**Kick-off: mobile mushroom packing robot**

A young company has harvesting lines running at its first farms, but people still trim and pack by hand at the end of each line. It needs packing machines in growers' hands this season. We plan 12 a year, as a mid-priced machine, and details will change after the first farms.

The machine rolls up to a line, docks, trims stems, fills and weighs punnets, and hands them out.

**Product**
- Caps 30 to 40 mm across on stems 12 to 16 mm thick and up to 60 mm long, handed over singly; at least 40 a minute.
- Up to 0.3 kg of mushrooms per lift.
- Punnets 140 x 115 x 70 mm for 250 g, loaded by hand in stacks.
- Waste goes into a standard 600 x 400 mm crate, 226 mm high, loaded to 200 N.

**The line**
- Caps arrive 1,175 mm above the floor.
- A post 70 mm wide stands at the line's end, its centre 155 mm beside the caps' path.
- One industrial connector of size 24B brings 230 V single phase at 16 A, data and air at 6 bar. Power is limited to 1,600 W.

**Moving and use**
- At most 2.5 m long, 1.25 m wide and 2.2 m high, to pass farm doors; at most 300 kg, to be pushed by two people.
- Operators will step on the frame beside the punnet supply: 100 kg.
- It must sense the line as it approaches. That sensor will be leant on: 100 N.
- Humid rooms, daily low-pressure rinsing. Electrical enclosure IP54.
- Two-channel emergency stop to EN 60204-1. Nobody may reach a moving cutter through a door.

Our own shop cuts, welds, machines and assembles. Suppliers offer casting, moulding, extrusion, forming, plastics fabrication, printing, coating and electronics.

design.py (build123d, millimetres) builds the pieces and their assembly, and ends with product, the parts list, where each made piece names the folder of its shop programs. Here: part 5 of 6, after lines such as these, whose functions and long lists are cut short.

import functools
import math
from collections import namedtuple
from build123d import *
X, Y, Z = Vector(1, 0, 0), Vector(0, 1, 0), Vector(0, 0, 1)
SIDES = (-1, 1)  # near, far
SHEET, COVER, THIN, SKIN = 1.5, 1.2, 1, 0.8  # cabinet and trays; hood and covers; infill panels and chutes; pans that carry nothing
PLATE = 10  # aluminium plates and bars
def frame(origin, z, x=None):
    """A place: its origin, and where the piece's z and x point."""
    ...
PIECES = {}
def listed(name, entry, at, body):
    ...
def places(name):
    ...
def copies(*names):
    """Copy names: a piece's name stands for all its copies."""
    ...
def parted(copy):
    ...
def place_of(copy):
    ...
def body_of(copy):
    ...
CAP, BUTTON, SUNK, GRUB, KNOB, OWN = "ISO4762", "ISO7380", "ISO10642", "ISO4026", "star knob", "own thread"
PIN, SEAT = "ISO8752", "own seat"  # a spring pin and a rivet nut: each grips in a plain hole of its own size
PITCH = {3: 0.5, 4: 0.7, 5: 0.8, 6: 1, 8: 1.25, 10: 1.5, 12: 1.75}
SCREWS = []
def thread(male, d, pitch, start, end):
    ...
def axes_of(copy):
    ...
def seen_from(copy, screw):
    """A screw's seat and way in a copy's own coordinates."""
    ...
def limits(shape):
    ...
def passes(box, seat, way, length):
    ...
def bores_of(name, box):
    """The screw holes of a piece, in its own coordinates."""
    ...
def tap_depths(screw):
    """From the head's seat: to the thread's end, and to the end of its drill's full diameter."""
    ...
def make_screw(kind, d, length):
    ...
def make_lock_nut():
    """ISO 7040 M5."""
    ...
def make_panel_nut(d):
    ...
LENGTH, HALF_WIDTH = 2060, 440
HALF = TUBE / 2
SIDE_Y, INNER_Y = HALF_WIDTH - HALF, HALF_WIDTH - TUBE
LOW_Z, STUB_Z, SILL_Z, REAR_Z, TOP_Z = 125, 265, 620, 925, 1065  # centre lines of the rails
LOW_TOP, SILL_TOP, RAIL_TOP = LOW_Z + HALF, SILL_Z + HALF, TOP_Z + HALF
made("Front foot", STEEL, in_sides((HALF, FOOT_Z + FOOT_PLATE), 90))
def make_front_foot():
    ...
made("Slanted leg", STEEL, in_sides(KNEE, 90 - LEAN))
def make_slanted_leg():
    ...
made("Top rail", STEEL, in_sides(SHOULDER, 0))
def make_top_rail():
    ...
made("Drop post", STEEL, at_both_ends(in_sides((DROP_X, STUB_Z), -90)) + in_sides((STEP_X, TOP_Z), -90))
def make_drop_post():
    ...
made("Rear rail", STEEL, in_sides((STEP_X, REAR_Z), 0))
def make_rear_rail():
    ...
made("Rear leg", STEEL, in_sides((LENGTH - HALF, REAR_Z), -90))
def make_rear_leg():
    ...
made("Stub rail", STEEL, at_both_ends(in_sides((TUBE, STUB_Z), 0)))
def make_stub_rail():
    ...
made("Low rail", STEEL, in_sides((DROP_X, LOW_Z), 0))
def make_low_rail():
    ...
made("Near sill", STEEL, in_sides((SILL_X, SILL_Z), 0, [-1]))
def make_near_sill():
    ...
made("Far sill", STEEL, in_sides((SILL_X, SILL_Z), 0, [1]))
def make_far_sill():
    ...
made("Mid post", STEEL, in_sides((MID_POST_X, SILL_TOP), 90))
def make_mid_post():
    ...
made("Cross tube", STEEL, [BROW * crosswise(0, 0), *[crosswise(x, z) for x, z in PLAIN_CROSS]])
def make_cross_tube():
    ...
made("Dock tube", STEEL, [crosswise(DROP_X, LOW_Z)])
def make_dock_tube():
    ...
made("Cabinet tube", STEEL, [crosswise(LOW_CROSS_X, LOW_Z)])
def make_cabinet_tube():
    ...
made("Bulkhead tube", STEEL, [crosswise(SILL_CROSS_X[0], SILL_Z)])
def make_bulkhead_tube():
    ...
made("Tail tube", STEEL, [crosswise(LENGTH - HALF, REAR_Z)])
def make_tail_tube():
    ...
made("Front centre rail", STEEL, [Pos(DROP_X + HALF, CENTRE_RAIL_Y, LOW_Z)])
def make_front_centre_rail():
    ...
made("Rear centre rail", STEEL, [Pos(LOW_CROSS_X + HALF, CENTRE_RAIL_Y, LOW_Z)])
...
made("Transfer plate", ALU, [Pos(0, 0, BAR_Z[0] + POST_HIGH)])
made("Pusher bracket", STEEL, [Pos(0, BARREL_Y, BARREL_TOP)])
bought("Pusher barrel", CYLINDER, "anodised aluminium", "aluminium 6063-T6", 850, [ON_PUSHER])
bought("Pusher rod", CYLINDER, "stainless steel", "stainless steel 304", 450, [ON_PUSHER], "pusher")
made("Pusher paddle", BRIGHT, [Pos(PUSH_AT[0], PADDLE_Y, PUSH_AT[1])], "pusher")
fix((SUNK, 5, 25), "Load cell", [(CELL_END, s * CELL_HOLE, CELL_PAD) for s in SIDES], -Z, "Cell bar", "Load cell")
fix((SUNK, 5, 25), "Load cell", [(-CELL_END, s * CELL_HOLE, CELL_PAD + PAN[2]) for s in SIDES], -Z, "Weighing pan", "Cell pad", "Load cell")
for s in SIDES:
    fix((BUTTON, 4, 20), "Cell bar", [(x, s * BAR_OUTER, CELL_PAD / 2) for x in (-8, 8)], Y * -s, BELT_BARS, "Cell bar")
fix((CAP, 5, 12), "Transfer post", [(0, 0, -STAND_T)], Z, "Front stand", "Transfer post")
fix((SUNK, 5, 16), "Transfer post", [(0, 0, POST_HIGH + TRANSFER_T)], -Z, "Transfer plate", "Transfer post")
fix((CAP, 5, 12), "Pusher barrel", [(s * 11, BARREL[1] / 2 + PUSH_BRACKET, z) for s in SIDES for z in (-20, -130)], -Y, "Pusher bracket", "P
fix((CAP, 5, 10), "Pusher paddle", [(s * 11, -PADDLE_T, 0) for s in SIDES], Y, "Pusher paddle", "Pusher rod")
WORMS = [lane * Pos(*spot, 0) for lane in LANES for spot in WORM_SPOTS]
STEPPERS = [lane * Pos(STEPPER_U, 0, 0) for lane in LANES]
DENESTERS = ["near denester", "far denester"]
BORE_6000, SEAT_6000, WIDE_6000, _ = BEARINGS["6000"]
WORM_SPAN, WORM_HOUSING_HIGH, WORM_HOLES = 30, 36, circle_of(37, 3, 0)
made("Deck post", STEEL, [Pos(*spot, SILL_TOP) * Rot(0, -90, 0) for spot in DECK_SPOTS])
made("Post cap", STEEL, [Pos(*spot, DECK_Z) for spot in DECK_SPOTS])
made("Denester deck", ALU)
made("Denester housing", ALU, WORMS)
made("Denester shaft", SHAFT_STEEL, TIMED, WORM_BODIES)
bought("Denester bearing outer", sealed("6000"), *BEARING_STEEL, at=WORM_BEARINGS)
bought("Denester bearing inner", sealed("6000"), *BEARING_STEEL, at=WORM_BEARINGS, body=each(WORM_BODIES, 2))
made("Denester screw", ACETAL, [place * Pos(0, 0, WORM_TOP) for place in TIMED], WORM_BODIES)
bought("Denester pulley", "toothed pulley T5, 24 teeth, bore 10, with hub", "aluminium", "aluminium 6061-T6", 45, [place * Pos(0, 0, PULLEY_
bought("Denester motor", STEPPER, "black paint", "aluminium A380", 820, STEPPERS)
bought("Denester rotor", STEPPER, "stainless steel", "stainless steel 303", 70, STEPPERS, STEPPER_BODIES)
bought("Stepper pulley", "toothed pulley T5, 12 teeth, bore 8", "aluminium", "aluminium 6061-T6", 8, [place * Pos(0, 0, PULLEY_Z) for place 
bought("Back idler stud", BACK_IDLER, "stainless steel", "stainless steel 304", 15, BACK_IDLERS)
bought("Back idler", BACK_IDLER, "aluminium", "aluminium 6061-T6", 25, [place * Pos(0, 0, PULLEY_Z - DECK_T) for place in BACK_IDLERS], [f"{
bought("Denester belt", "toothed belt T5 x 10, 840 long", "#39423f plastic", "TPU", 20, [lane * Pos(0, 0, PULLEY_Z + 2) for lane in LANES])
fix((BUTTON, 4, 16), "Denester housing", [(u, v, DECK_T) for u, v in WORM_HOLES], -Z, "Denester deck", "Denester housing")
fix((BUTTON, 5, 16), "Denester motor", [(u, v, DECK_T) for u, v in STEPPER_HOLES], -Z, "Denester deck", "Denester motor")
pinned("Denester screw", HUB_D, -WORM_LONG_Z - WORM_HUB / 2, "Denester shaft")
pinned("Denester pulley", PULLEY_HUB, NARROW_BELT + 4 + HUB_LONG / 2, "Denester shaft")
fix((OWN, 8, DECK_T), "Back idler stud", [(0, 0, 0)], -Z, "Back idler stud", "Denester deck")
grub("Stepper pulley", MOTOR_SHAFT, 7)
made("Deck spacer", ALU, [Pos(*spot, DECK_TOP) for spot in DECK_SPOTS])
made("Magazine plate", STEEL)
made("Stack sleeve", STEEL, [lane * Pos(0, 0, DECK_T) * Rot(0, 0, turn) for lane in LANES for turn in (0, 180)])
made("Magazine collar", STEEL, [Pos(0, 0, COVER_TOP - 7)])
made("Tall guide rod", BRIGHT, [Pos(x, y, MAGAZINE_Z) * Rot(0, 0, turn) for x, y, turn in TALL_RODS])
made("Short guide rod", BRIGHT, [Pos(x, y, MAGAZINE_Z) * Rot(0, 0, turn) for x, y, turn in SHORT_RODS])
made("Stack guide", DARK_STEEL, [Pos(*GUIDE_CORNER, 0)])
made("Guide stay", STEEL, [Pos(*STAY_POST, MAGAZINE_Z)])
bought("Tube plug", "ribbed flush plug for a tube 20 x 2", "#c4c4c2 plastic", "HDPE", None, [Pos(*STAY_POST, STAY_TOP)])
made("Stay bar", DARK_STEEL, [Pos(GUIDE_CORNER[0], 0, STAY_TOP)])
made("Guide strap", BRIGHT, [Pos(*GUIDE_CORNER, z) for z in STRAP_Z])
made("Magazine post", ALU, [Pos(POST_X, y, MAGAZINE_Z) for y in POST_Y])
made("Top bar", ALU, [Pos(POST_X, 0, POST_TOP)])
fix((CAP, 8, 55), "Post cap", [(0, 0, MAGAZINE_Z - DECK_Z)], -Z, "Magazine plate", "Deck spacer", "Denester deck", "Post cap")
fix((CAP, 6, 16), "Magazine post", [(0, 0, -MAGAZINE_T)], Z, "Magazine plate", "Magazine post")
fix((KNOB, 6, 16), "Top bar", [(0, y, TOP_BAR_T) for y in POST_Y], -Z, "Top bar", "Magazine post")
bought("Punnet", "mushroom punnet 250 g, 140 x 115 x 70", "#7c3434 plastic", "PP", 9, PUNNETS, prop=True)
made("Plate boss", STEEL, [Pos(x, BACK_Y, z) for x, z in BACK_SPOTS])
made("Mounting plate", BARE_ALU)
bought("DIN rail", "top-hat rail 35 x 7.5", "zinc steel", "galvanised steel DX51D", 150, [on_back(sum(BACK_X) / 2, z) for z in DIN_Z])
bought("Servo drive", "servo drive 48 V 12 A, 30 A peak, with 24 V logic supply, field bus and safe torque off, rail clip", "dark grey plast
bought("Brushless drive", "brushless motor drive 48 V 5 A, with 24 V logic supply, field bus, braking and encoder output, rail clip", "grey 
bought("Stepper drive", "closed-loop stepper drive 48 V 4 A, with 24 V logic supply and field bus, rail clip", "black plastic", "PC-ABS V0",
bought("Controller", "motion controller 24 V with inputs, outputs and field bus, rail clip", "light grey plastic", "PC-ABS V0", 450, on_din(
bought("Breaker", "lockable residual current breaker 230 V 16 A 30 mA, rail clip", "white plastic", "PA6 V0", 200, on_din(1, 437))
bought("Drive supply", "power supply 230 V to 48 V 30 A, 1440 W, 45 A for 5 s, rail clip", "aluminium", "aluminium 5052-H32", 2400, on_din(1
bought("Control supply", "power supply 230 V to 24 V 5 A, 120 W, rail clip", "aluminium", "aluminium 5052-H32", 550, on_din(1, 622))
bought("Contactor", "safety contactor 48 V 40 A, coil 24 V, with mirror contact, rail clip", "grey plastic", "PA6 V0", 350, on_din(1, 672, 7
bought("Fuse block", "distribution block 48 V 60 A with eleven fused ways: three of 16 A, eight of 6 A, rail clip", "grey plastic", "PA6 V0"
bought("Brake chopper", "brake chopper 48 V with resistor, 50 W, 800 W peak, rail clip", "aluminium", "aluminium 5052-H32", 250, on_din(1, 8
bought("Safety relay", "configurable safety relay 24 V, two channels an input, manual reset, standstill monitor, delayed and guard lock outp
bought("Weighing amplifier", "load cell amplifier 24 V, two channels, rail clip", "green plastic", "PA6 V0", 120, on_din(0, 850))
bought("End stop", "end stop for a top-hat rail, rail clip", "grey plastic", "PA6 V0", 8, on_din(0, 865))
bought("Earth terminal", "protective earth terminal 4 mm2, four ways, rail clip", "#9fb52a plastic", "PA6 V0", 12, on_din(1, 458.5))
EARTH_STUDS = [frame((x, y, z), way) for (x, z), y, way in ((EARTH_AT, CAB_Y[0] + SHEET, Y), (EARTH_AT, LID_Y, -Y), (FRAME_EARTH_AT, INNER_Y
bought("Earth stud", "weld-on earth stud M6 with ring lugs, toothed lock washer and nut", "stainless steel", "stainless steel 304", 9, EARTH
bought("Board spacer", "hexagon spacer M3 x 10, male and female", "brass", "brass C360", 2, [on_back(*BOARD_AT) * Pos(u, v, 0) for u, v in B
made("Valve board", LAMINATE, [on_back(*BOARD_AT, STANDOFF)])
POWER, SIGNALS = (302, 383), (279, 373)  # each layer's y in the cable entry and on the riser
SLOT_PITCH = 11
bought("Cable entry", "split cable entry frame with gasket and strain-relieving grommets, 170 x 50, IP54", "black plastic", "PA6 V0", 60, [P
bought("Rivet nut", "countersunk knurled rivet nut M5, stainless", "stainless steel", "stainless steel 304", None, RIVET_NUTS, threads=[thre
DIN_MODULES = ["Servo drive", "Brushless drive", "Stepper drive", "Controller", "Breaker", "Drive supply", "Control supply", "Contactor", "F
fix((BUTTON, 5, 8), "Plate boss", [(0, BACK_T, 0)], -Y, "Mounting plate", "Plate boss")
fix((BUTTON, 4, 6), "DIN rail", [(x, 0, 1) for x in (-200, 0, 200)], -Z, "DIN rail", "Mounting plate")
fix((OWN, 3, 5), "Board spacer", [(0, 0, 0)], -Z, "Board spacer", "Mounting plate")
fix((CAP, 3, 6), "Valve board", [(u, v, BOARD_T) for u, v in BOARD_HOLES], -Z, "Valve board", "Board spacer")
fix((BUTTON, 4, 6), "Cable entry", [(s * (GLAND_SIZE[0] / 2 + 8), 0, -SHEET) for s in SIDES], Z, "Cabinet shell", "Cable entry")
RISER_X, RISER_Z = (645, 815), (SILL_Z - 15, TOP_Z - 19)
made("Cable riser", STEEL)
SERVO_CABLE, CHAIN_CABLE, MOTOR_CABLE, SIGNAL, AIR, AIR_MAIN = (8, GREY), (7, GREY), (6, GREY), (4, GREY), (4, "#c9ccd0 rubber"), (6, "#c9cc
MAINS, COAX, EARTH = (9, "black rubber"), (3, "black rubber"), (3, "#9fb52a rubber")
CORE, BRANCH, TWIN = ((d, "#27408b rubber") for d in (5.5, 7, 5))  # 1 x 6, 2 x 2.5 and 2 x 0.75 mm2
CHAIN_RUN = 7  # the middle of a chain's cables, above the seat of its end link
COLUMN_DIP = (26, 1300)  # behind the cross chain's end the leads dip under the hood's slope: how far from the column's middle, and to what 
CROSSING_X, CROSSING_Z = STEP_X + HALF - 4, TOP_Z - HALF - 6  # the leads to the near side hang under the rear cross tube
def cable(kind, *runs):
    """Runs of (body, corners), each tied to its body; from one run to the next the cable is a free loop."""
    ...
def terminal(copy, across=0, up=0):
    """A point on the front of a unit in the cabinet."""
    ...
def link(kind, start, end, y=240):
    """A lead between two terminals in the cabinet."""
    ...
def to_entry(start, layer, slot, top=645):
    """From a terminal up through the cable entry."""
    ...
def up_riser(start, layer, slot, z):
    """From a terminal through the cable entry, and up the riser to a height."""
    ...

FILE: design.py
def turns(points, *moves):
    """The points, continued by moves; each move sets the coordinates that it names."""
    points = list(points)
    for move in moves:
        points.append(tuple(move.get(axis, value) for axis, value in zip("xyz", points[-1])))
    return points


def fixed(kind, points, *moves):
    return cable(kind, ("frame", turns(points, *moves)))


def into(copy, spot, way, lead=24):
    """The last two points of a lead that ends at a spot of a copy, coming against a way."""
    return [(place_of(copy) * Pos(Vector(spot) + way * out)).position for out in (lead, 0)]


def long_chain(points, x, y):
    """The run into the long chain's fixed end, and the point where the chain ends on the bridge."""
    fixed_end, moving_end = (place.position for place in CHAIN_ENDS[:2])
    run = turns(points, dict(x=x), dict(y=y, z=fixed_end.Z + CHAIN_RUN), dict(x=fixed_end.X - CHAIN[0] / 2))
    return ("frame", run), [(moving_end.X - CHAIN[0] / 2, y, moving_end.Z - CHAIN_RUN)]


def both_chains(points, x, y, u):
    """Through the long chain, behind the cross motor, and through the cross chain; and the point where that ends on the column."""
    run, start = long_chain(points, x, y)
    fixed_end, moving_end = (place.position for place in CHAIN_ENDS[2:])
    behind, up = BRIDGE_X + CROSS_BELT_U + 40 + y - CHAIN_Y + 14, fixed_end.Z + CHAIN_RUN
    on_bridge = turns(start, dict(x=behind), dict(y=196), dict(x=BRIDGE_X + BEAM_U[1] + 12, y=150, z=up - 1), dict(x=BRIDGE_X + u, y=112, z=up), dict(y=COLUMN_Y - 5))
    return run, ("bridge", on_bridge), [(BRIDGE_X + u, moving_end.Y - 45, moving_end.Z - CHAIN_RUN)]


def round_column(points, y):
    """From the cross chain's end down and round the lift plate's far edge, so far from its middle."""
    start, low = COLUMN_DIP
    return turns(points, dict(y=COLUMN_Y + start), dict(y=COLUMN_Y + y, z=low), dict(x=BRIDGE_X - 12))


def to_near(points, lane):
    """From the riser along the far side, under the rear cross tube, and round to the front under the near top rail."""
    x, y = CROSSING_X - 7 * lane, 4 - INNER_Y + 4.5 * lane
    return turns(points, dict(x=x), dict(y=300, z=CROSSING_Z), dict(y=y))


def to_front(points, y, z, x):
    """From the riser forward, under the far top rail."""
    return turns(points, dict(x=RISER_X[0] - 25), dict(x=RISER_X[0] - 70, y=y, z=z), dict(x=x))


def cabinet_leads():
    socket, fan = Vector(CAB_FRONT + 20, *PLUG_AT), Vector(CAB_FRONT + 35, *FAN_AT)
    stop = STOP_BUTTONS[0].position
    cabinet, lid, chassis = ((place * Pos(0, 0, 14)).position for place in EARTH_STUDS)
    breaker, board = terminal("Breaker-1", 0, -18), terminal("Valve board-1", -6, -21)
    servos, drives = copies("Servo drive"), copies("Servo drive", "Brushless drive", "Stepper drive")
    ways = [terminal("Fuse block-1", 10 * (k % 5) - 20, 10 * (k // 5) - 36) for k in range(len(drives))]
    return [
        fixed(MAINS, [socket], dict(x=breaker.X), dict(z=breaker.Z), dict(y=breaker.Y)),
        fixed(EARTH, [cabinet], dict(y=200), dict(x=CAB_FRONT + 70), dict(y=socket.Y, z=socket.Z + 30), dict(x=socket.X)),
        fixed(EARTH, [cabinet], dict(y=140), dict(z=lid.Z + 70), dict(y=310), dict(z=lid.Z), dict(y=lid.Y)),
        link(EARTH, cabinet, terminal("Earth terminal-1", 0, -15), 180),
        *[link(EARTH, terminal("Earth terminal-1", 0, 15 * k), terminal(copy, -12, 15 * k - 2), 236) for k, copy in enumerate(("Drive supply-1", "Control supply-1"))],
        fixed(EARTH, to_entry(terminal("Earth terminal-1", 0, -8), SIGNALS, 7, chassis.Z), dict(y=chassis.Y)),
        link(BRANCH, terminal("Breaker-1", -8, 15), terminal("Drive supply-1", -35, 15), 248),
        link(TWIN, terminal("Breaker-1", 8, 25), terminal("Control supply-1", -10, 25), 246),
        link(CORE, terminal("Drive supply-1", 40, -15), terminal("Contactor-1", -10, -15), 242),
        link(CORE, terminal("Contactor-1", 5, 12), terminal("Contactor-2", 5, 12), 208),
        link(CORE, terminal("Contactor-2", -10, -15), terminal("Fuse block-1", -15, 20), 208),
        link(CORE, terminal("Drive supply-1", 52, 6), terminal("Fuse block-1", 0, 34), 250),
        link(TWIN, terminal("Fuse block-1", 15, 10), terminal("Brake chopper-1", 8, -10), 212),
        *[link(BRANCH if drive in servos else TWIN, way, terminal(drive, 0, 34), 224 + 2 * k) for k, (way, drive) in enumerate(zip(ways, drives))],
        *[link(SIGNAL, terminal(a, 0, -16), terminal(b, 0, -32), 214) for a, b in zip(drives, drives[1:] + ["Controller-1"])],
        *[link(SIGNAL, terminal(a, 6, -4), terminal(b, -6, 8), 230) for a, b in zip(servos, servos[1:] + ["Safety relay-1"])],
        *[link(SIGNAL, terminal(f"Brushless drive-{k}", 0, 0), terminal("Safety relay-1", -8, -4 - 8 * k), 246) for k in (1, 2)],
        *[link(SIGNAL, terminal("Safety relay-1", -16, 14 + 8 * k), terminal(f"Contactor-{k}", 14, 24), 216 + 5 * k) for k in (1, 2)],
        *[link(SIGNAL, terminal(a, -9, -8), terminal(b, -9, -36), 266) for a, b in zip(drives, drives[1:] + ["Control supply-1"])],
        link(TWIN, terminal("Control supply-1", 10, 40), terminal("Safety relay-1", -6, 34), 234),
        link(TWIN, terminal("Control supply-1", 10, -40), terminal("Controller-1", -34, 30), 226),
        link(TWIN, terminal("Safety relay-1", -16, -34), terminal("Valve board-1", 37, -21), 226),
        link(SIGNAL, terminal("Safety relay-1", -6, -34), terminal("Controller-1", 20, 34), 222),
        link(SIGNAL, terminal("Controller-1", -22, 30), board, 190),
        link(SIGNAL, terminal("Controller-1", 30, -10), terminal("Weighing amplifier-1", 0, -30), 208),
        link(SIGNAL, terminal("Valve board-1", -38, 21), terminal("Servo drive-3", 10, 44), 216),
        fixed(SIGNAL, [terminal("Control supply-1", -10, 46)], dict(y=fan.Y + 2), dict(x=fan.X)),
        fixed(SIGNAL, [terminal("Safety relay-1", 4, -34)], dict(y=262), dict(x=stop.X, z=400), dict(z=stop.Z), dict(y=CAB_Y[0] + 40)),
        fixed(SIGNAL, [terminal("Controller-1", 30, -32)], dict(y=252), dict(x=320), dict(y=ENTRY_AT[0], z=ENTRY_AT[1]), dict(x=CAB_FRONT)),
    ]


def motor_cables():
    def drive(copy, slot, z):
        return up_riser(terminal(copy, 0, 20), POWER, slot, z)

    def cutter(k, slot, z, lane):
        near, end = into(f"Cutter motor-{k}", (0, CUTTER_D / 2 + 1 + SOCKET_HIGH, -CUTTER_MOTOR_HIGH / 2 - 4), Y)
        route = turns(to_near(drive(f"Brushless drive-{k}", slot, z), lane), dict(x=near.X + 40 + 8 * k))
        return fixed(MOTOR_CABLE, turns(route, dict(y=-300, z=end.Z - 36), dict(y=end.Y)) + [near, end])

    gear, foam = into("Infeed motor-1", (144 + SOCKET_HIGH, 0, 26), X), into("Foam motor-1", (0, -22 - SOCKET_HIGH, -66), -Y, 108)
    long_plug, steppers = into("Long motor-1", (0, 146, 6 - SOCKET_HIGH), -Z, 30), [place.position + Vector(-15, 0, -76 - SOCKET_HIGH) for place in STEPPERS]
    lift_plug, cross_plug = LIFT_DRIVE.position + Vector(-26, 9, LIFT_Z[0] + 92), CROSS_DRIVE.position + Vector(35, 12, -124)
    to_bridge, on_bridge = long_chain(drive("Servo drive-2", -4, 1024), 1090, CHAIN_Y + 12)
    *to_column, on_column = both_chains(drive("Servo drive-3", -3, 1016), 1098, CHAIN_Y + 4.5, BEAM_MIDDLE - 11)
    return [
        cutter(1, -5, 1000, 1), cutter(2, -1, 993, 2),
        fixed(SERVO_CABLE, turns(drive("Servo drive-1", -2, 1008), dict(x=CROSSING_X), dict(y=long_plug[0].Y - 30), dict(x=long_plug[0].X, z=long_plug[0].Z), dict(y=long_plug[1].Y))),
        cable(CHAIN_CABLE, to_bridge, ("bridge", turns(on_bridge, dict(x=cross_plug.X), dict(z=cross_plug.Z), dict(y=cross_plug.Y)))),
        cable(MOTOR_CABLE, *to_column, ("column", turns(round_column(on_column, 46), dict(z=lift_plug.Z), dict(x=lift_plug.X), dict(y=lift_plug.Y)))),
        fixed(MOTOR_CABLE, turns(to_near(drive("Stepper drive-3", 0, 986), 3), dict(x=foam[0].X), dict(y=foam[0].Y), dict(z=foam[0].Z)) + foam[1:]),
        fixed(MOTOR_CABLE, turns(to_near(drive("Brushless drive-3", 1, 979), 4), dict(x=gear[0].X), dict(y=gear[0].Y, z=gear[0].Z)) + gear[1:]),
        *[fixed(MOTOR_CABLE, drive(f"Stepper drive-{k + 1}", 2 + k, 972 - 7 * k), dict(x=end.X), dict(y=end.Y), dict(z=end.Z)) for k, end in enumerate(steppers)],
        fixed(MOTOR_CABLE, drive("Brushless drive-4", 5, 730), dict(x=1468), dict(y=300, z=SILL_TOP + 6), dict(y=-BAR_OUTER - 26), dict(z=DRUM_Z), dict(x=BELT_X[1] - 144 - SOCKET_HIGH)),
    ]


def hood_leads():
    radio, top, clamp = places("Radio module")[0].position - Z * RADIO[2], BOX_TOP.position, places("Cable clamp")[0].position
    near, far = (into(lock, (s * -HATCH_LOCK[0] / 2, 36, -HATCH_LOCK[2] / 2), X * -s)[1] for s, lock in zip(SIDES, copies("Hatch lock")))

    def from_cabinet(start, slot, s):
        route = to_front(up_riser(start, SIGNALS, slot, 1016 - 4 * s), 350, 1030 + 4 * s, clamp.X + HOOD_CABLE_X[1] * s)
        return fixed(MOTOR_CABLE, route, dict(z=1085), dict(y=clamp.Y - 3, z=1135), dict(z=1240), dict(x=288 + 4 * s), dict(y=140, z=1378), dict(x=radio.X + 5 * s, y=radio.Y + 30), dict(z=radio.Z))

    return [
        from_cabinet(terminal("Safety relay-1", 14, -34), -5, 1), from_cabinet(terminal("Controller-1", -10, 34), -4, -1),
        *[fixed(COAX, [radio + Vector(20, s * RADIO[1] / 2, 8)], dict(y=s * AERIAL_Y - s * 22), dict(x=top.X, y=s * AERIAL_Y, z=top.Z - 32), dict(z=top.Z - 8)) for s in SIDES],
        *[fixed(SIGNAL, [radio + Vector(-15, s * 20, 0)], dict(z=top.Z - 60), dict(x=top.X + x, y=y), dict(z=top.Z - 30)) for s, (x, y) in zip(SIDES, (RESET_AT, START_AT))],
        fixed(SIGNAL, [radio + Vector(-15, -8, 0)], dict(z=GUSSET_PORT[1]), dict(x=GUSSET_PORT[0] + 2.2, y=-100), dict(y=-170), dict(y=ARM_PORT[0], z=ARM_PORT[1]), dict(x=ARM_X + 60)),
        fixed(SIGNAL, [radio + Vector(15, -20, 0)], dict(z=GUSSET_PORT[1]), dict(x=GUSSET_PORT[0] - 2.2, y=-110), dict(y=-176), dict(y=near.Y, z=near.Z), dict(x=near.X)),
        fixed(SIGNAL, [radio + Vector(15, 20, 0)], dict(z=1388), dict(x=276, y=145), dict(y=far.Y, z=far.Z), dict(x=far.X)),
    ]


def signal_cables():
    def controller(slot, z):
        return up_riser(terminal("Controller-1", 5 * slot + 6, 10 + 2 * slot), SIGNALS, slot, z)

    def relay(slot, z):
        return up_riser(terminal("Safety relay-1", 14, 6 * slot + 14), SIGNALS, slot, z)

    def to_bus_box(start, side, x, y):
        return fixed(SIGNAL, [start], dict(y=side * (190 + y)), dict(z=bus.Z + 45), dict(x=bus.X + x), dict(y=bus.Y + side * 14), dict(z=bus.Z + 24))

    def to_lock(points, k, lead=22):
        """Up to the inner face of a door lock."""
        near, end = into(f"Door lock-{k}", (0, TARGET_T - HALF, -LOCK_HIGH / 2), -Y, lead)
        return fixed(SIGNAL, turns(points, dict(x=near.X + 40 * math.copysign(1, points[-1][0] - near.X))) + [near, end])

    bus, dock = places("Bus box")[0].position - X * 15, into("Dock switch-1", (16, 0, 0), X)
    camera, cap = into("Camera-1", (0, -23, 18), -Y), into("Cap sensor-1", (0, 0, 40), Z)
    cells = [place.position + Vector(CELL[0] / 2, 0, -CELL[2] / 2) for place in CELLS]
    return [
        fixed(SIGNAL, to_front(controller(-7, 985), 384, 1030, PUSH_AT[0]), dict(y=320, z=PUSH_AT[1] + 11), dict(y=BARREL_Y + BARREL[2])),
        fixed(SIGNAL, turns(to_front(relay(-6, 1005), 380, 1036, dock[0].X), dict(y=340, z=1040), dict(y=dock[0].Y + 50)) + dock),
        fixed(SIGNAL, turns(to_near(controller(-2, 1020), 5), dict(x=camera[0].X + 60), dict(y=-335, z=1070), dict(x=camera[0].X, y=camera[0].Y - 50, z=camera[0].Z)) + camera[1:]),
        fixed(SIGNAL, turns(to_near(controller(-1, 1012), 6), dict(x=470), dict(x=cap[0].X, y=cap[0].Y - 4, z=1070), dict(z=cap[0].Z)) + cap[1:]),
        to_lock(turns(to_near(relay(0, 1004), 7), dict(x=DOOR_LOCKS[0][1] + 120)), 1, 40),
        to_lock(turns(relay(1, 935), dict(x=CROSSING_X + 16), dict(y=-360), dict(x=CROSSING_X + 60, z=900)), 2),
        fixed(SIGNAL, relay(-3, TOP_Z - HALF - LOCK_HIGH / 2), dict(x=DOOR_LOCKS[2][1]), dict(y=INNER_Y + TARGET_T)),
        to_lock(relay(2, REAR_Z - HALF - LOCK_HIGH / 2), 4, 25),
        fixed(SIGNAL, relay(3, 950), dict(x=LENGTH - 70), dict(y=STOP_BUTTONS[1].position.Y), dict(z=STOP_BUTTONS[1].position.Z), dict(x=LENGTH + THIN - 40)),
        fixed(SIGNAL, controller(4, bus.Z + 10), dict(x=bus.X), dict(y=bus.Y + 30)),
        *[fixed(SIGNAL, up_riser(terminal("Weighing amplifier-1", 0, 10 + 12 * k), SIGNALS, 5 + k, cell.Z), dict(x=850 - 10 * k), dict(y=cell.Y), dict(x=cell.X)) for k, cell in enumerate(cells)],
        fixed(MOTOR_CABLE, to_entry(terminal("Valve board-1", 0, 21), POWER, -6, 660), dict(x=470), dict(y=118, z=706), dict(x=296), dict(y=48), dict(x=307, z=VALVES_AT[1] + 36)),
        *[to_bus_box((PHOTOCELL_X, s * (BAR_OUTER + 12), BED_TOP), s, 0, 0) for s in SIDES],
        *[to_bus_box(place.position + Vector(16, -5, 8), -1, -25 * k, 10 - 5 * k) for k, place in enumerate(places("Lane sensor"), 1)],
    ]


def air_lines():
    def port(column, row, lane):
        """From a valve's port through the windows of bulkhead and stand."""
        start = (BULKHEAD_X - STAND_T - 56, 21 * column, VALVES_AT[1] + 17 * row)
        return turns([start], dict(x=start[0] - 24), dict(y=58 + 8 * lane, z=708), dict(x=460 - 6 * lane))

    lines = []
    for k, cup in enumerate(copies("Ejector")):
        top, riser = place_of(cup).position + Z * 42, turns(port(k - 2, 1, k), dict(y=364 - 5 * k), dict(x=830), dict(z=1026))
        *runs, start = both_chains(riser, 1106 + 6 * k, CHAIN_Y - 2 - 5 * k, BEAM_MIDDLE - 3 + 6 * k)
        on_column = turns(round_column(start, 53 + 5 * k), dict(z=1136), dict(x=1030 - 10 * k), dict(y=COLUMN_Y - 28), dict(z=1185))
        lines.append(cable(AIR, *runs, ("column", on_column), ("head", [top + Z * 10, top])))
    for k, y in enumerate((BARREL_Y + 11, BARREL_Y + BARREL[2] - 8)):
        riser = turns(port(1, 2 * k - 1, 3 + k), dict(y=349 - 5 * k), dict(x=RISER_X[0] + 45 + 6 * k), dict(z=990 + 5 * k))
        lines.append(fixed(AIR, to_front(riser, 384, 1020 + 5 * k, 335 + 8 * k), dict(y=320, z=PUSH_AT[1]), dict(y=y), dict(x=PUSH_AT[0] - BARREL[0] / 2)))
    inlet = port(2, -1, 6)
    slot = GLAND_AT[0] - 7 * SLOT_PITCH
    return [*lines, fixed(AIR_MAIN, inlet, dict(y=GLAND_AT[1]), dict(x=slot), dict(z=400), dict(x=330, y=PLUG_AT[0], z=PLUG_AT[1] - 30), dict(x=CAB_FRONT + 20))]


# ---------------------------------------------------------------- Copies, joins and order, from the parts list and the hole series

SHAPES, BOXES, FASTENERS = {}, {}, {}
SCREW_WORDS = {CAP: "Cap screw", BUTTON: "Button screw", SUNK: "Countersunk screw", GRUB: "Grub screw", KNOB: "Star knob"}
LOCKED = [(BUTTON, 4, 16), (BUTTON, 4, 20), (BUTTON, 5, 16), (BUTTON, 5, 20), (BUTTON, 6, 25), (SUNK, 4, 10), (SUNK, 4, 16), (SUNK, 4, 20), (SUNK, 5, 16)]  # none of these touches a pane


def screw_name(kind, d, length):
    if kind == PIN:
        return f"Spring pin {d}x{length}"
    locked = (kind in (CAP, GRUB) and d > 3) or (kind, d, length) in LOCKED
    return f"{SCREW_WORDS[kind]} M{d}x{length}" + (", thread lock" if locked else "")


def nut_name(d):
    return "Lock nut M5" if d == 5 else f"Panel nut M{d}"


def placed(name, shape):
    SHAPES[name], BOXES[name] = shape, limits(shape)
    return [place * shape for place in places(name)]


def held_by(screw):
    """The copies that a screw passes, from its head to its tip."""
    return [copy for names in screw.stack for copy in copies(*names) if passes(BOXES[parted(copy)[0]], *seen_from(copy, screw), screw.length)]

def needed_by(screw):
    """What must be there before a screw goes in; a grub screw also waits for its shaft."""
    needs = held_by(screw)
    if screw.kind == GRUB:
        mates = [copy for copy in copies(*PIECES) if copy not in FASTENERS and body_of(copy) == body_of(needs[-1])]
        needs += [copy for copy in mates if passes(BOXES[parted(copy)[0]], *seen_from(copy, screw), screw.length + 1)]
    return set(needs)


def fasteners(name, shape, entry, chosen, seats):
    listed(name, entry, seats, [body_of(held_by(screw)[-1]) for screw in chosen])
    FASTENERS.update(zip(copies(name), chosen))
    return placed(name, shape)


def screws(kind, d, length):
    chosen = [screw for screw in SCREWS if screw[:3] == (kind, d, length)]
    entry = {"bought": f"{kind} M{d}x{length}", "finish": "stainless steel", "material": "stainless steel 304"}
    if kind == PIN:
        entry.update(bought=f"spring pin ISO 8752 {d} x {length}", material="stainless spring steel 301")
    if kind == KNOB:
        entry.update(finish="#bdbdbb plastic", material="PA6-GF30", grams=25, threads=[thread(True, d, PITCH[d], Z * 0, Z * -length)])
    return fasteners(screw_name(kind, d, length), make_screw(kind, d, length), entry, chosen, [frame(s.seat, -Vector(s.way)) for s in chosen])


def nuts(d):
    chosen = [screw for screw in SCREWS if screw.d == d and screw.grip is not None]
    entry, pitch = {"bought": "ISO7040 M5", "finish": "stainless steel", "material": "stainless steel 304"}, chosen[0].pitch
    if d != 5:
        entry.update(bought=f"panel nut M{d} x {pitch}", threads=[thread(False, d, pitch, Z * 0, Z * 4)])
    shape = make_lock_nut() if d == 5 else make_panel_nut(d)
    return fasteners(nut_name(d), shape, entry, chosen, [frame(Vector(s.seat) + Vector(s.way) * s.grip, s.way) for s in chosen])


def entry_of(name):
    """A piece's line in the parts list; a bought unit lists its threads."""
    entry, found = dict(PIECES[name].entry), []
    if "bought" not in entry or "threads" in entry:
        return entry
    for screw in [screw for screw in SCREWS if screw.kind == OWN and name in screw.stack[0]][:1]:
        seat, way = map(Vector, seen_from(f"{name}-1", screw))
        found.append(thread(True, screw.d, screw.pitch, seat, seat + way * screw.length))
    for screw, seat, way, tapped, _ in bores_of(name, BOXES[name]):
        if tapped:
            beside = Axis(seat + Plane(seat, z_dir=way).x_dir * (screw.d / 2 + 0.2), way)
            depths = sorted((point - seat).dot(way) for point, _ in SHAPES[name].find_intersection_points(beside))
            mouth = 0 if screw.kind == GRUB else min((depth for depth in depths if depth > -0.01), default=0)
            found.append(thread(False, screw.d, screw.pitch, seat + way * mouth, seat + way * (screw.length if screw.kind == GRUB else tap_depths(screw)[0])))
    return {**entry, "threads": found} if found else entry


def joined(how, these, those=None):
    """A join for each pair of copies that touch."""
    solids = {copy: place_of(copy) * SHAPES[parted(copy)[0]] for copy in copies(*these, *(those or ()))}
    boxes = {copy: solid.bounding_box(optimal=False) for copy, solid in solids.items()}
    first = copies(*these)
    pairs = [(a, b) for k, a in enumerate(first) for b in (copies(*those) if those else first[:k])]
    near = [(a, b) for a, b in pairs if all(lo <= hi + 0.2 for u, v in ((a, b), (b, a)) for lo, hi in zip(boxes[u].min, boxes[v].max))]
    return [[a, b, how] for a, b in near if solids[a].distance_to(solids[b]) < 0.15]


def put(names, way=None, travel=150, own=False, **words):
    """A step for each copy. Names joined by + go in together; with own, the way is in the piece's own coordinates."""
    steps = []
    for name in [names] if isinstance(names, str) else names:
        for together in zip(*map(copies, name.split(" + "))):
            step = {"put": list(together), **words}
            if way is not None:
                plane = Plane(place_of(together[0])) if own else Plane.XY
                step.update({"from": [round(v, 6) for v in plane.from_local_coords(way) - plane.origin], "travel": travel})
            steps.append(step)
    return steps


def along(names, *moves):
    """A step for each copy, with several straight moves from its place outward."""
    return put(names, path=[list(move) for move in moves])


def aside(name, *steps):
    return [{"group": name, "steps": [step for part in steps for step in part]}]


def way_out(copy):
    """A screw's moves from its seat outward; some leave a crowded place round a corner."""
    screw, way = FASTENERS[copy], Vector(axes_of(copy)[3])
    outward = Y * math.copysign(500, screw.seat[1])
    round_corner = {
        "Cabinet front": (80, Z * math.copysign(20, CAB_MIDDLE - screw.seat[2]), Y * 300), "Pin backing": (80, Y * 300), "Cabinet shell": (50, X * 70, Y * 400), "Cable entry": (50, Y * 400), "Bus box": (30,),
        "Front stand": (100, Y * -800), "Stand": (100, Y * -800), "Lug washer": (80, outward),
    }
    known = [round_corner[names[0]] for names in (screw.stack[-1], screw.stack[0]) if names[0] in round_corner and screw.kind != OWN]
    first, *others = known[0] if known else [screw.length + 10]
    return tuple(tuple(round(v, 4) + 0.0 for v in move) for move in (way * first, *others))


def screwed(steps, waiting, groups):
    """The steps with each screw and nut put in as soon as all that it holds is there; and the copies that they bring."""
    out, there = [], set()
    for step in steps:
        if "group" in step:
            inner, groups["@" + step["group"]] = screwed(step["steps"], waiting, groups)
            out.append({"group": step["group"], "steps": inner})
            continue
        out.append(step)
        for name in step["put"]:
            there |= groups.get(name, {name})
        ready = {}
        for copy in [copy for copy, needs in waiting.items() if needs <= there]:
            del waiting[copy]
            ready.setdefault((parted(copy)[0], way_out(copy)), []).append(copy)
        out += [{"put": batch, "path": path} for (_, path), batch in ready.items()]
    return out, there


def side_frame(k):
    side, way = ("Near", "Far")[k - 1], Y * SIDES[k - 1]
    members = [f"Drop post-{k}", f"Drop post-{k + 2}", f"Stub rail-{k}", f"Stub rail-{k + 2}", f"Front foot-{k}", f"Slanted leg-{k}", f"Top rail-{k}", f"Drop post-{k + 4}"]
    members += [f"Rear rail-{k}", f"Rear leg-{k}", f"{side} sill", f"Mid post-{k}", f"{side} front panel", f"Rear panel-{k}"]
    return aside(f"{side} side frame", put(f"Low rail-{k}"), put(members, way), put([f"Foot plate-{k}", f"Foot plate-{k + 2}"], -Z))


def frame_order():
    return [
        *side_frame(1), *side_frame(2),
        *put("@Near side frame"),
        *put(["Dock tube", "Cabinet tube", "Bulkhead tube", "Tail tube", "Cross tube"], Y),
        *along("Floor pan", Z * -20, Y * 900),
        *put("@Far side frame", Y),
        *put("Rivet nut", -Z, 60, own=True),
        *put(["Front centre rail", "Rear centre rail"], Z, 100),
        *put("End panel", X),
        *put("Grab bracket", -Y),
        *put("Grab bar", Z, 200),
        *put(["Shelf bearer", "Edge tube", "Low tray", "Shelf", "Crate guide"], Z, 100),
        *put(["Front stand", "Stand"], X, 100),
        *put(["Deck post", "Post cap"], Z, 700),
        *put(["Drip tray", "Duct post"], Z, 100),
        *put(["Cable riser", "Earth stud-3"], -Y, 60),
        *put("Pusher bracket", X, 100),
        *put(["Front infeed bearer", "Rear infeed bearer", "Bearer pad", "Side plate lug", "Cover lug", "Dock bar bracket"], Z),
        *put("Trough arm", -Y),
        *put(["Cable trough", "Energy chain-1"], Z),
        *put(["Partition", "Step cover", "Lid lug-1", "Lid lug-2"], Z, 500),
    ]


def cabinet_order():
    modules = sorted(copies(*DIN_MODULES), key=lambda copy: place_of(copy).position.X)
    return [
        *aside("panel", put("Mounting plate"), put(["DIN rail", "Board spacer", "Valve board"], Y), put(modules, X, 450)),
        *aside(
            "cabinet", put("Cabinet shell"), put(["Plate boss", "Earth stud-1"], Y, 300), put(["Pin backing", "Cabinet front"], -X), put("Cabinet back", X), put("Cabinet strut", -Y),
            put("Lid jamb-1", X, 100), put(["Lid jamb-2", "Lid standoff", "Lid gasket"], Y),
            put(["Dock pin", "Filter fan", "Supply socket", "Socket plate", "Outlet filter"], -X), put("Cable entry", Z), put(["Stop collar-1", "Stop button-1"], -Y), put("@panel", Y, 300),
        ),
        *put("@cabinet", -X, 1000),
        *aside("lid", put("Cabinet lid"), put("Earth stud-2", -Y)),
        *put("@lid", Y),
        *put("Caster stem + Caster fork + Caster wheel", -Z, 100),
        *put(["Dock fork", "Fork plate"], -X, 300),
    ]


def flange(k):
    return f"Flange housing-{k} + Flange ring-{k}"


def conveyor_order():
    return [
        *aside("near guide", put("Guide rod-1"), put(["Guide bow", "Tie rod-1"], X, 1300), put(copies("Guide post")[:3], Y), put("Splash plate", Y), put("Low rod", -Y)),
        *aside("far guide", put("Guide rod-2"), put(copies("Guide post")[3:], -Y), put("Tie rod-2", Y)),
        *aside("far conveyor side", put("Far conveyor bar"), put("Nose roller stud + Nose roller", -Y)),
        *aside("scales", put("Cell bar"), put("Load cell", -Z), put(["Cell pad", "Weighing pan"], Z)),
        *aside(
            "conveyor", put("Near conveyor bar"), put(["Belt motor + Belt motor sleeve", flange(1)], -Y), put(["Belt tail shaft", "Belt drive shaft", "Belt drum", "@scales"], Y, 400),
            put(["@far conveyor side", flange(2), flange(3)], Y), put(["Slider bed", "Lane sensor"], Z), put(["Near punnet belt", "Far punnet belt"], in_place="wound"),
            put("Photocell", Z, own=True), put("@near guide", -Y), put("@far guide", Y),
        ),
        *along("@conveyor", Z * 45, X * -1900),
        *put(["Transfer post", "Transfer plate"], Z, 400),
        *aside("bulkhead", put("Bulkhead"), put("Valve guard", -X)),
        *put(["@bulkhead", "Valve terminal"], -X, 500),
        *put("Bus box", -Y, 400),
        *put("Duct cover", Z, 100),
        *aside("waste chute", put("Waste chute cheek-1"), put(["Waste chute back", "Waste lip", "Waste chute cheek-2"], Y), put("Waste chute stay", X), put("Waste chute tab", -Y)),
        *along("@waste chute", X * 56, Z * 60, Y * -450),
        *put("Pusher barrel + Pusher rod", Y, 650),
        *along("Pusher paddle", Z * 60, Y * -15, Z * 400),
    ]


def cartridge(word, shaft, k, up=Z):
    """A shaft with its two bearings, pushed into its housing."""
    low, high = (f"{word} bearing outer-{n} + {word} bearing inner-{n}" for n in (2 * k - 1, 2 * k))
    return [*put(f"{shaft}-{k}"), *put(low, -up), *put(high, up), *put(f"{word} housing-{k}", -up)]


def infeed_order():
    up, blades = Plane(FEED).z_dir, ["Blade-2", "Blade cap-1", "Blade-1", *copies("Blade cap")[1:]]
    return [
        *[aside(f"cutter {k}", cartridge("Cutter", "Cutter spindle", k, up), put(f"Cutter motor-{k} + Cutter rotor-{k}", -up))[0] for k in (1, 2)],
        *aside("cutters", put("Cutter plate"), put(["@cutter 1", "@cutter 2"], -up), put(["Shaft seal", "Blade hub"], up)),
        *aside("far infeed side", put("Far infeed bar"), put(["Bush-1", "Bush-3", "Infeed idler stud-2 + Infeed idler-2"], -Y)),
        *aside(
            "tunnel", put("Tunnel roof"), put(["Near tunnel cheek", "Blade guard-1", "Blade guard end-1"], -Y), put(["Far tunnel cheek", "Blade guard-2", "Blade guard end-2"], Y),
            put("Camera", up), put("Foam wheel + Foam hub", -up), put(["Foam motor + Foam rotor", "Cap sensor"], -Y),
        ),
        *aside(
            "infeed", put("Near infeed bar"), put("Infeed motor + Infeed motor sleeve", -Y),
            put(["Bush-2", "Infeed idler stud-1 + Infeed idler-1", "Stem roller stud + Stem roller", "Infeed tie", "Infeed drive shaft", "Stem shaft", "Stem drum", *copies("Infeed pulley")[:2], "@far infeed side"], Y, 250),
            put(copies("Infeed pulley")[2:], -Y), put(["@cutters", "Stem trough"], -up), put([*blades, *STRIPS], up),
            put(["Infeed belt", "Stem belt", "Stem drive belt"], in_place="wound"), put("@tunnel", up),
        ),
        *put("@infeed", Z, 400),
    ]


def gantry_order():
    bearing = "Lift bearing outer-{0} + Lift bearing inner-{0}".format
    sides = []
    for k, (plate, s) in enumerate(zip(SIDE_PLATES, SIDES), 1):
        pair = [str(2 * k - 1), str(2 * k)]
        sides += aside(
            plate.lower(), put(plate), put(f"Long rail-{k}", Y * -s), put([f"Long block-{n}" for n in pair[::-1]], -X, 900),
            put([f"Long idler stud-{k} + Long idler-{k}", *[f"Stop block-{n}" for n in pair], ("Long motor block", "Cable clamp")[k - 1]], Y * -s), put([f"Buffer-{n}" for n in pair], Z, 50, own=True),
        )
    return [
        *aside("head", put("Lift carriage"), put("Nut bracket", -X), put(["Manifold", "Suction cup"], -Z), put("Ejector", Z)),
        *aside("lift foot", put("Lift foot"), put([bearing(1), "Lift retainer", "Lift buffer-1", "Lift motor + Lift rotor"], Z)),
        *aside("lift cap", put("Lift cap"), put([bearing(2), "Lift buffer-2", "Energy chain-4"], -Z)),
        *aside("lift tray", put("Lift tray"), put("Lift tray end", Z)),
        *aside(
            "column", put("Lift plate"), put(["Cross block", "Belt arm"], X), put("Lift rail", -X), put("Lift block", Z), put("@head", -X), put("@lift foot", -Z, 60),
            put("Ball screw + Ball nut", Z, 400), put("@lift cap", Z), put(["Lift lock nut", "Lift pulley", "Lift motor pulley"], -Z), put("Lift belt", in_place="wound"), put("@lift tray", -Z), put("Belt clamp-3", X),
        ),
        *aside("cross drive", put("Cross motor plate"), put("Cross motor + Cross rotor", -Z), put("Cross pulley", Z)),
        *aside("long motor", put("Long motor plate"), put("Long motor + Long rotor", Y)),
        *aside("long drive", put("Long shaft"), put(["@long motor", "Long pulley-1"], -Y, 200), put("Long pulley-2", Y)),
        *sides,
        *aside(
            "gantry", put("Cross beam"), put("Cross rail", -X), put(["Rail gutter", "Energy chain-2"], -Z), put("@column", Y, 500), put("Stop block-5", -X), put("Buffer-5", Y, 25),
            put("Long carriage-1", -Y), put("Long carriage-2", Y), put("Buffer-6", -Y, 50),
            put(["Energy chain-3", "@cross drive", "Cross idler plate", "Cross idler stud + Cross idler"], Z, 250), put(["Belt clamp-1", "Belt clamp-2"], -X), put("Cross belt", in_place="wound"),
            put(["@near side plate"], -Y), put(["@long drive", "@far side plate", flange(5)], Y, 800), put(flange(4), -Y), put("Long belt", in_place="wound"),
        ),
        *put("Shim", Z),
        *put("@gantry", Z, 450),
        *put("Lug washer", -Z, 40),
        *aside("dock bar", put("Dock bar"), put("Dock switch", X, 60, own=True)),
        *put("@dock bar", -X),
    ]


def denester_order():
    spindles = range(1, len(WORMS) + 1)
    return [
        *[aside(f"denester spindle {k}", cartridge("Denester", "Denester shaft", k), put(f"Denester screw-{k}", -Z))[0] for k in spindles],
        *aside(
            "denesters", put("Denester deck"), put([*[f"@denester spindle {k}" for k in spindles], "Denester motor + Denester rotor"], -Z),
            put(["Denester pulley", "Stepper pulley", "Back idler stud + Back idler"], Z), put("Denester belt", in_place="wound"),
        ),
        *aside(
            "magazine", put("Magazine plate"), put("Stack sleeve", -Z), put(["Stack guide", "Guide stay", "Magazine collar"], Z, 800), put("Stay bar", Z), put("Guide strap", -Y, 30),
            put(["Tall guide rod", "Short guide rod", "Magazine post"], Z, 800), put("Tube plug", Z),
        ),
        *put(["@denesters", "Deck spacer", "@magazine"], Z, 400),
    ]


def cover_order():
    steps = []
    for k, side in enumerate(SIDES, 1):
        door_hinges = [f"Door hinge leaf-{n} + Door hinge base-{n}" for n in range(4 * k - 3, 4 * k + 1)]
        hatch_hinges, pair = [f"Hatch hinge leaf-{n} + Hatch hinge base-{n}" for n in (2 * k - 1, 2 * k)], slice(2 * k - 2, 2 * k)
        steps += aside(DOORS[k - 1], put(f"Side door-{k}"), put(copies("Lock plate")[pair], Y * -side), put([*door_hinges, *copies("Door handle")[pair]], Y * side))
        steps += aside(HATCHES[k - 1], put(f"Hatch-{k}"), put(f"Hatch actuator-{k}", -Z, own=True), put([*hatch_hinges, f"Small handle-{k}"], Z, own=True))
    return [
        *steps,
        *aside(
            "hood", put("Hood"), put(["Arch gusset", "Arch doubler"], -X, 200), put(["Hood arch", "Sensor arm plate", "Sensor arm"], -X),
            put("Hood end", X), put(["Control box", "Control box face"], Z), put("Grommet", Z, 60, own=True), put("Line sensor", -X),
            put("Vent plug", Z, own=True), put(["Aerial", "Start button", "Reset button"], Z), put("Radio module", -Z, 450), put("Hatch lock", -Z, 60, own=True), *[put("@" + hatch, Plane(on_roof(s, 0, 0)).z_dir) for s, hatch in zip(SIDES, HATCHES)],
        ),
        *aside("rear cover", put("Rear cover"), put(["Rear wall", "Stop collar-2", "Stop button-2"], X)),
        *aside("rear lid", put("Rear lid"), put(["Lid lug-3", "Lid lug-4"], Y), put("Small handle-3", Z, own=True)),
        *put("Door lock", -Z, 100),
        *put("Punnet-1", -X, 500), *along("Punnet-2", Z * 50, X * -110, Y * 700),
        *put(["@rear cover", "@hood"], Z, 1050),
        *put("Top bar", Z),
        *put(["@rear lid", "Hood strip-1", "@near door"], -Y), *put(["Hood strip-2", "@far door"], Y),
        *put("Crate", -Y, 500),
    ]


def order():
    steps = frame_order() + cabinet_order() + conveyor_order() + infeed_order() + gantry_order() + denester_order() + cover_order()
    return screwed(steps, {copy: needed_by(screw) for copy, screw in FASTENERS.items()}, {})[0]


# All welds are TIG welds, but for the earth studs, which are stud welded
TUBES = ["Front foot", "Slanted leg", "Top rail", "Drop post", "Rear rail", "Rear leg", "Stub rail", "Low rail", "Near sill", "Far sill", "Mid post"]
TUBES += ["Cross tube", "Dock tube", "Cabinet tube", "Bulkhead tube", "Tail tube", "Front centre rail", "Rear centre rail"]
FITTINGS = ["Foot plate", "Near front panel", "Far front panel", "Rear panel", "End panel", "Grab bracket", "Shelf bearer", "Edge tube", "Low tray", "Front stand", "Stand", "Deck post", "Drip tray", "Floor pan"]
FITTINGS += ["Pusher bracket", "Front infeed bearer", "Rear infeed bearer", "Trough arm", "Side plate lug", "Cover lug", "Dock bar bracket", "Partition", "Step cover", "Cable riser"]
WELDMENTS = [
    TUBES, ["Shelf", "Shelf bearer", "Edge tube", "Crate guide"], ["Grab bracket", "Grab bar"], ["Deck post", "Post cap"], ["Drip tray", "Duct post"], ["Trough arm", "Cable trough"], ["Bulkhead", "Valve guard"],
    ["Front infeed bearer", "Rear infeed bearer", "Bearer pad"], ["Waste chute cheek", "Waste chute back", "Waste lip", "Waste chute stay", "Waste chute tab"], ["Lift tray", "Lift tray end"],
    ["Cabinet shell", "Cabinet front", "Cabinet back", "Cabinet strut", "Plate boss", "Lid jamb", "Pin backing"],
    ["Blade guard", "Blade guard end", "Near tunnel cheek", "Far tunnel cheek", "Tunnel roof"],
    ["Hood", "Hood arch", "Hood end", "Arch doubler", "Arch gusset", "Control box", "Control box face", "Sensor arm plate", "Sensor arm"],
    ["Rear cover", "Rear wall"], ["Rear lid", "Lid lug-3", "Lid lug-4"], ["Partition", "Step cover", "Lid lug-1", "Lid lug-2"],
    ["Guide rod", "Tie rod", "Low rod", "Guide post", "Guide bow", "Splash plate"],
    ["Magazine plate", "Stack sleeve", "Magazine collar", "Tall guide rod", "Short guide rod", "Stack guide", "Guide stay", "Stay bar", "Guide strap"],
]
EARTHED = ["Cabinet shell", "Cabinet lid", "Cable riser"]
WELDED = {parted(copy)[0] for names in (*WELDMENTS, FITTINGS, EARTHED) for copy in copies(*names)}

# Bearing seats, by a point on each: a light press, js6 on the shafts and JS7 in the housings; shoulders take the thrust
SEATS = {
    "Cutter spindle": [((BORE_6002 / 2, 0, z), "js6") for z in (WIDE_6002 / 2 - CUTTER_SPAN, -WIDE_6002 / 2)],
    "Denester shaft": [((BORE_6000 / 2, 0, z), "js6") for z in (WIDE_6000 / 2 - WORM_SPAN, -WIDE_6000 / 2)],
    "Cutter housing": [((SEAT_6002 / 2, 0, -WIDE_6002), "JS7")],
    "Denester housing": [((SEAT_6000 / 2, 0, -WIDE_6000), "JS7")],
    "Lift foot": [((SEAT_608 / 2, 0, FOOT_T - WIDE_608 / 2), "JS7")],
    "Lift cap": [((SEAT_608 / 2, 0, PLATE - WIDE_608 / 2), "JS7")],
}


def joins():
    corner_only = [{"Cross tube-6", sill} for sill in copies("Near sill", "Far sill")]  # each of these is welded to the rear leg
    return [
        *[join for pieces in WELDMENTS for join in joined("weld", pieces) if set(join[:2]) not in corner_only],
        *joined("weld", FITTINGS, TUBES),
        *joined("weld", ["Earth stud"], EARTHED),
        *joined("press", ["Lid standoff"], ["Cabinet shell", "Lid jamb"]),  # upset behind the sheet
        *joined("press", ["Rivet nut"], TUBES),  # upset behind the wall
        *[[copy, held, "press"] for copy, screw in FASTENERS.items() if screw.kind == PIN for held in held_by(screw)],
        *joined("press", ["Lift bearing inner", "Cutter bearing inner", "Denester bearing inner"], ["Ball screw", "Cutter spindle", "Denester shaft"]),
        *joined("press", ["Lift bearing outer", "Cutter bearing outer", "Denester bearing outer"], ["Lift foot", "Lift cap", "Cutter housing", "Denester housing"]),
        *joined("press", ["Bush", "Shaft seal", "Tube plug"], [*FEED_BARS, "Cutter plate", "Guide stay"]),
        *joined("glue", ["Lid gasket"], ["Cabinet shell", "Lid jamb"]),
        *joined("clamp", DIN_MODULES, ["DIN rail"]),
        *joined("rests", ["Crate", "Punnet"], ["Shelf", "Far punnet belt"]),
    ]


def joint(name, kind, copy, axis=Z, on="frame", at=(0, 0, 0), **words):
    """A joint through a point of a copy and along one of its own axes; it moves the body of that copy."""
    plane = Plane(place_of(copy))
    way = plane.from_local_coords(axis) - plane.origin
    return {"name": name, "type": kind, "on": on, "moves": body_of(copy), "at": [round(v, 4) for v in plane.from_local_coords(at)], "axis": [round(v, 8) for v in way], **words}


def joints():
    pin = (0, 0, HINGE_HIGH)
    return [
        joint("long slide", "slide", "Long block-3", X, range=LONG_RANGE),
        joint("cross slide", "slide", "Cross block-1", X, "bridge", range=CROSS_RANGE),
        joint("lift", "slide", "Lift block-1", X, "column", range=LIFT_RANGE),  # over the infeed the controller lowers it only to the caps
        joint("pusher", "slide", "Pusher rod-1", -Z, range=(0, PUSH)),
        joint("long drive", "hinge", "Long rotor-1"),
        joint("cross drive", "hinge", "Cross rotor-1", on="bridge"),
        joint("cross idler", "hinge", "Cross idler-1", on="bridge"),
        joint("lift screw", "hinge", "Ball screw-1", on="column", at=(0, 0, LIFT_Z[0])),
        joint("lift drive", "hinge", "Lift rotor-1", -Z, "column"),
        *[joint(body_of(shaft), "hinge", shaft, -Z) for shaft in copies("Long idler-2", "Infeed idler-2", "Foam rotor")],
        *[joint(body_of(shaft), "hinge", shaft) for shaft in copies("Long idler-1", "Infeed drive shaft", "Infeed idler-1", "Stem shaft", "Stem roller", "Cutter spindle")],
        *[joint(body_of(shaft), "hinge", shaft) for shaft in copies("Belt drive shaft", "Belt tail shaft", "Nose roller", "Denester shaft", "Denester rotor", "Back idler")],
        *[joint(door, "hinge", f"Door hinge leaf-{4 * k + 1}", X, at=pin, range=(0, 180), holds_by=[f"Door hinge {half}-{4 * k + 1}" for half in ("leaf", "base")]) for k, door in enumerate(DOORS)],
        *[joint(hatch, "hinge", f"Hatch hinge leaf-{2 * k + 1}", X, at=pin, range=(0, HATCH_SWING), holds_by=[f"Hatch hinge {half}-{2 * k + 1}" for half in ("leaf", "base")]) for k, hatch in enumerate(HATCHES)],
        *[joint(body_of(fork), "hinge", fork) for fork in copies("Caster fork")],
        *[joint(body_of(wheel), "hinge", wheel, on=swivel) for wheel, swivel in zip(copies("Caster wheel"), SWIVELS)],
    ]


def couples():
    def belt(follower, drive, driver, band, **words):
        return {"follows": body_of(follower), "drive": drive, "between": [follower, driver], "belt": band, **words}

    found = [
        belt("Long pulley-1", "long slide", "Belt clamp-1", "Long belt-1", ratio=-360 / (LONG_TEETH * T5)),
        *[belt(f"Long idler-{k}", "long drive", f"Long pulley-{k}", f"Long belt-{k}") for k in (1, 2)],
        belt("Cross pulley-1", "cross slide", "Belt clamp-3", "Cross belt-1", ratio=-360 / (CROSS_TEETH * T5)),
        belt("Cross idler-1", "cross drive", "Cross pulley-1", "Cross belt-1"),
        {"follows": "lift screw", "drive": "lift", "ratio": -360 / SCREW_LEAD, "between": ["Ball screw-1", "Ball nut-1"], "unit": True},
        belt("Lift motor pulley-1", "lift screw", "Lift pulley-1", "Lift belt-1"),
        *[belt(f"Infeed idler-{k}", "infeed", f"Infeed pulley-{k}", f"Infeed belt-{k}") for k in (1, 2)],
        belt("Infeed pulley-4", "infeed", "Infeed pulley-3", "Stem drive belt-1"),
        belt("Stem roller-1", "stem belt", "Stem drum-1", "Stem belt-1"),
        belt("Belt drum-1", "punnet belt", "Belt drum-2", "Near punnet belt-1"),
        belt("Nose roller-1", "punnet belt", "Belt drum-3", "Far punnet belt-1"),
    ]
    for k, lane in enumerate(DENESTERS, 1):
        first, *others = copies("Denester pulley")[4 * k - 4 : 4 * k]
        found += [belt(pulley, lane, first, f"Denester belt-{k}") for pulley in (*others, f"Stepper pulley-{k}")]
        found += [belt(f"Back idler-{n}", lane, first, f"Denester belt-{k}", crossed=True) for n in (2 * k - 1, 2 * k)]
    return found


if __name__ == "__main__":
    assembly = Compound(children=[
        *placed("Front foot", make_front_foot()),  # Front foot
        *placed("Slanted leg", make_slanted_leg()),  # Slanted leg
        *placed("Top rail", make_top_rail()),  # Top rail
        *placed("Drop post", make_drop_post()),  # Drop post
        *placed("Rear rail", make_rear_rail()),  # Rear rail
        *placed("Rear leg", make_rear_leg()),  # Rear leg
        *placed("Stub rail", make_stub_rail()),  # Stub rail
        *placed("Low rail", make_low_rail()),  # Low rail
        *placed("Near sill", make_near_sill()),  # Near sill
        *placed("Far sill", make_far_sill()),  # Far sill
        *placed("Mid post", make_mid_post()),  # Mid post
        *placed("Cross tube", make_cross_tube()),  # Cross tube
        *placed("Dock tube", make_dock_tube()),  # Dock tube
        *placed("Cabinet tube", make_cabinet_tube()),  # Cabinet tube
        *placed("Bulkhead tube", make_bulkhead_tube()),  # Bulkhead tube
        *placed("Tail tube", make_tail_tube()),  # Tail tube
        *placed("Front centre rail", make_front_centre_rail()),  # Front centre rail
        *placed("Rear centre rail", make_rear_centre_rail()),  # Rear centre rail
        *placed("Foot plate", make_foot_plate()),  # Foot plate
        *placed("Near front panel", make_near_front_panel()),  # Near front panel
        *placed("Far front panel", make_far_front_panel()),  # Far front panel
        *placed("Rear panel", make_rear_panel()),  # Rear panel
        *placed("End panel", make_end_panel()),  # End panel
        *placed("Floor pan", make_floor_pan()),  # Floor pan
        *placed("Grab bracket", make_grab_bracket()),  # Grab bracket
        *placed("Grab bar", make_grab_bar()),  # Grab bar
        *placed("Caster stem", make_caster_stem()),  # Caster stem
        *placed("Caster fork", make_caster_fork()),  # Caster fork
        *placed("Caster wheel", make_caster_wheel()),  # Caster wheel
        *placed("Shelf bearer", make_shelf_bearer()),  # Shelf bearer
        *placed("Edge tube", make_edge_tube()),  # Edge tube
        *placed("Shelf", make_shelf()),  # Shelf
        *placed("Crate guide", make_crate_guide()),  # Crate guide
        *placed("Low tray", make_low_tray()),  # Low tray
        *placed("Crate", make_crate()),  # Crate
        *placed("Dock fork", make_dock_fork()),  # Dock fork
        *placed("Fork plate", make_fork_plate()),  # Fork plate
        *placed("Dock bar bracket", make_dock_bar_bracket()),  # Dock bar bracket
        *placed("Dock bar", make_dock_bar()),  # Dock bar
        *placed("Dock switch", make_dock_switch()),  # Dock switch
        *placed("Hood", make_hood()),  # Hood
        *placed("Hood arch", make_hood_arch()),  # Hood arch
        *placed("Hood end", make_hood_end()),  # Hood end
        *placed("Hood strip", make_hood_strip()),  # Hood strip
        *placed("Cover lug", make_cover_lug()),  # Cover lug
        *placed("Control box", make_control_box()),  # Control box
        *placed("Control box face", make_control_box_face()),  # Control box face
        *placed("Vent plug", make_vent_plug()),  # Vent plug
        *placed("Aerial", make_aerial()),  # Aerial
        *placed("Start button", make_start_button()),  # Start button
        *placed("Reset button", make_reset_button()),  # Reset button
        *placed("Radio module", make_radio_module()),  # Radio module
        *placed("Sensor arm", make_sensor_arm()),  # Sensor arm
        *placed("Sensor arm plate", make_sensor_arm_plate()),  # Sensor arm plate
        *placed("Arch doubler", make_arch_doubler()),  # Arch doubler
        *placed("Arch gusset", make_arch_gusset()),  # Arch gusset
        *placed("Grommet", make_grommet()),  # Grommet
        *placed("Line sensor", make_line_sensor()),  # Line sensor
        *placed("Rear cover", make_rear_cover()),  # Rear cover
        *placed("Rear lid", make_rear_lid()),  # Rear lid
        *placed("Lid lug", make_lid_lug()),  # Lid lug
        *placed("Step cover", make_step_cover()),  # Step cover
        *placed("Rear wall", make_rear_wall()),  # Rear wall
        *placed("Partition", make_partition()),  # Partition
        *placed("Door hinge base", make_door_hinge_base()),  # Door hinge base
        *placed("Door hinge leaf", make_door_hinge_leaf()),  # Door hinge leaf
        *placed("Hatch hinge base", make_hatch_hinge_base()),  # Hatch hinge base
        *placed("Hatch hinge leaf", make_hatch_hinge_leaf()),  # Hatch hinge leaf
        *placed("Side door", make_side_door()),  # Side door
        *placed("Hatch", make_hatch()),  # Hatch
        *placed("Door handle", make_door_handle()),  # Door handle
        *placed("Small handle", make_small_handle()),  # Small handle
        *placed("Door lock", make_door_lock()),  # Door lock
        *placed("Lock plate", make_lock_plate()),  # Lock plate
        *placed("Hatch lock", make_hatch_lock()),  # Hatch lock
        *placed("Hatch actuator", make_hatch_actuator()),  # Hatch actuator
        *placed("Cabinet shell", make_cabinet_shell()),  # Cabinet shell
        *placed("Cabinet front", make_cabinet_front()),  # Cabinet front
        *placed("Cabinet back", make_cabinet_back()),  # Cabinet back
        *placed("Lid jamb", make_lid_jamb()),  # Lid jamb
        *placed("Lid gasket", make_lid_gasket()),  # Lid gasket
        *placed("Cabinet lid", make_cabinet_lid()),  # Cabinet lid
        *placed("Lid standoff", make_lid_standoff()),  # Lid standoff
        *placed("Pin backing", make_pin_backing()),  # Pin backing
        *placed("Cabinet strut", make_cabinet_strut()),  # Cabinet strut
        *placed("Dock pin", make_dock_pin()),  # Dock pin
        *placed("Filter fan", make_filter_fan()),  # Filter fan
        *placed("Supply socket", make_supply_socket()),  # Supply socket
        *placed("Socket plate", make_socket_plate()),  # Socket plate
        *placed("Outlet filter", make_outlet_filter()),  # Outlet filter
        *placed("Stop button", make_stop_button()),  # Stop button
        *placed("Stop collar", make_stop_collar()),  # Stop collar
        *placed("Side plate lug", make_side_plate_lug()),  # Side plate lug
        *placed("Shim", make_shim()),  # Shim
        *placed("Lug washer", make_lug_washer()),  # Lug washer
        *placed("Near side plate", make_near_side_plate()),  # Near side plate
        *placed("Far side plate", make_far_side_plate()),  # Far side plate
        *placed("Cable clamp", make_cable_clamp()),  # Cable clamp
        *placed("Long rail", make_long_rail()),  # Long rail
        *placed("Long block", make_long_block()),  # Long block
        *placed("Long carriage", make_long_carriage()),  # Long carriage
        *placed("Long motor plate", make_long_motor_plate()),  # Long motor plate
        *placed("Long motor block", make_long_motor_block()),  # Long motor block
        *placed("Long motor", make_long_motor()),  # Long motor
        *placed("Long rotor", make_long_rotor()),  # Long rotor
        *placed("Long shaft", make_long_shaft()),  # Long shaft
        *placed("Long pulley", make_long_pulley()),  # Long pulley
        *placed("Long idler stud", make_long_idler_stud()),  # Long idler stud
        *placed("Long idler", make_long_idler()),  # Long idler
        *placed("Long belt", make_long_belt()),  # Long belt
        *placed("Cross beam", make_cross_beam()),  # Cross beam
        *placed("Cross rail", make_cross_rail()),  # Cross rail
        *placed("Cross block", make_cross_block()),  # Cross block
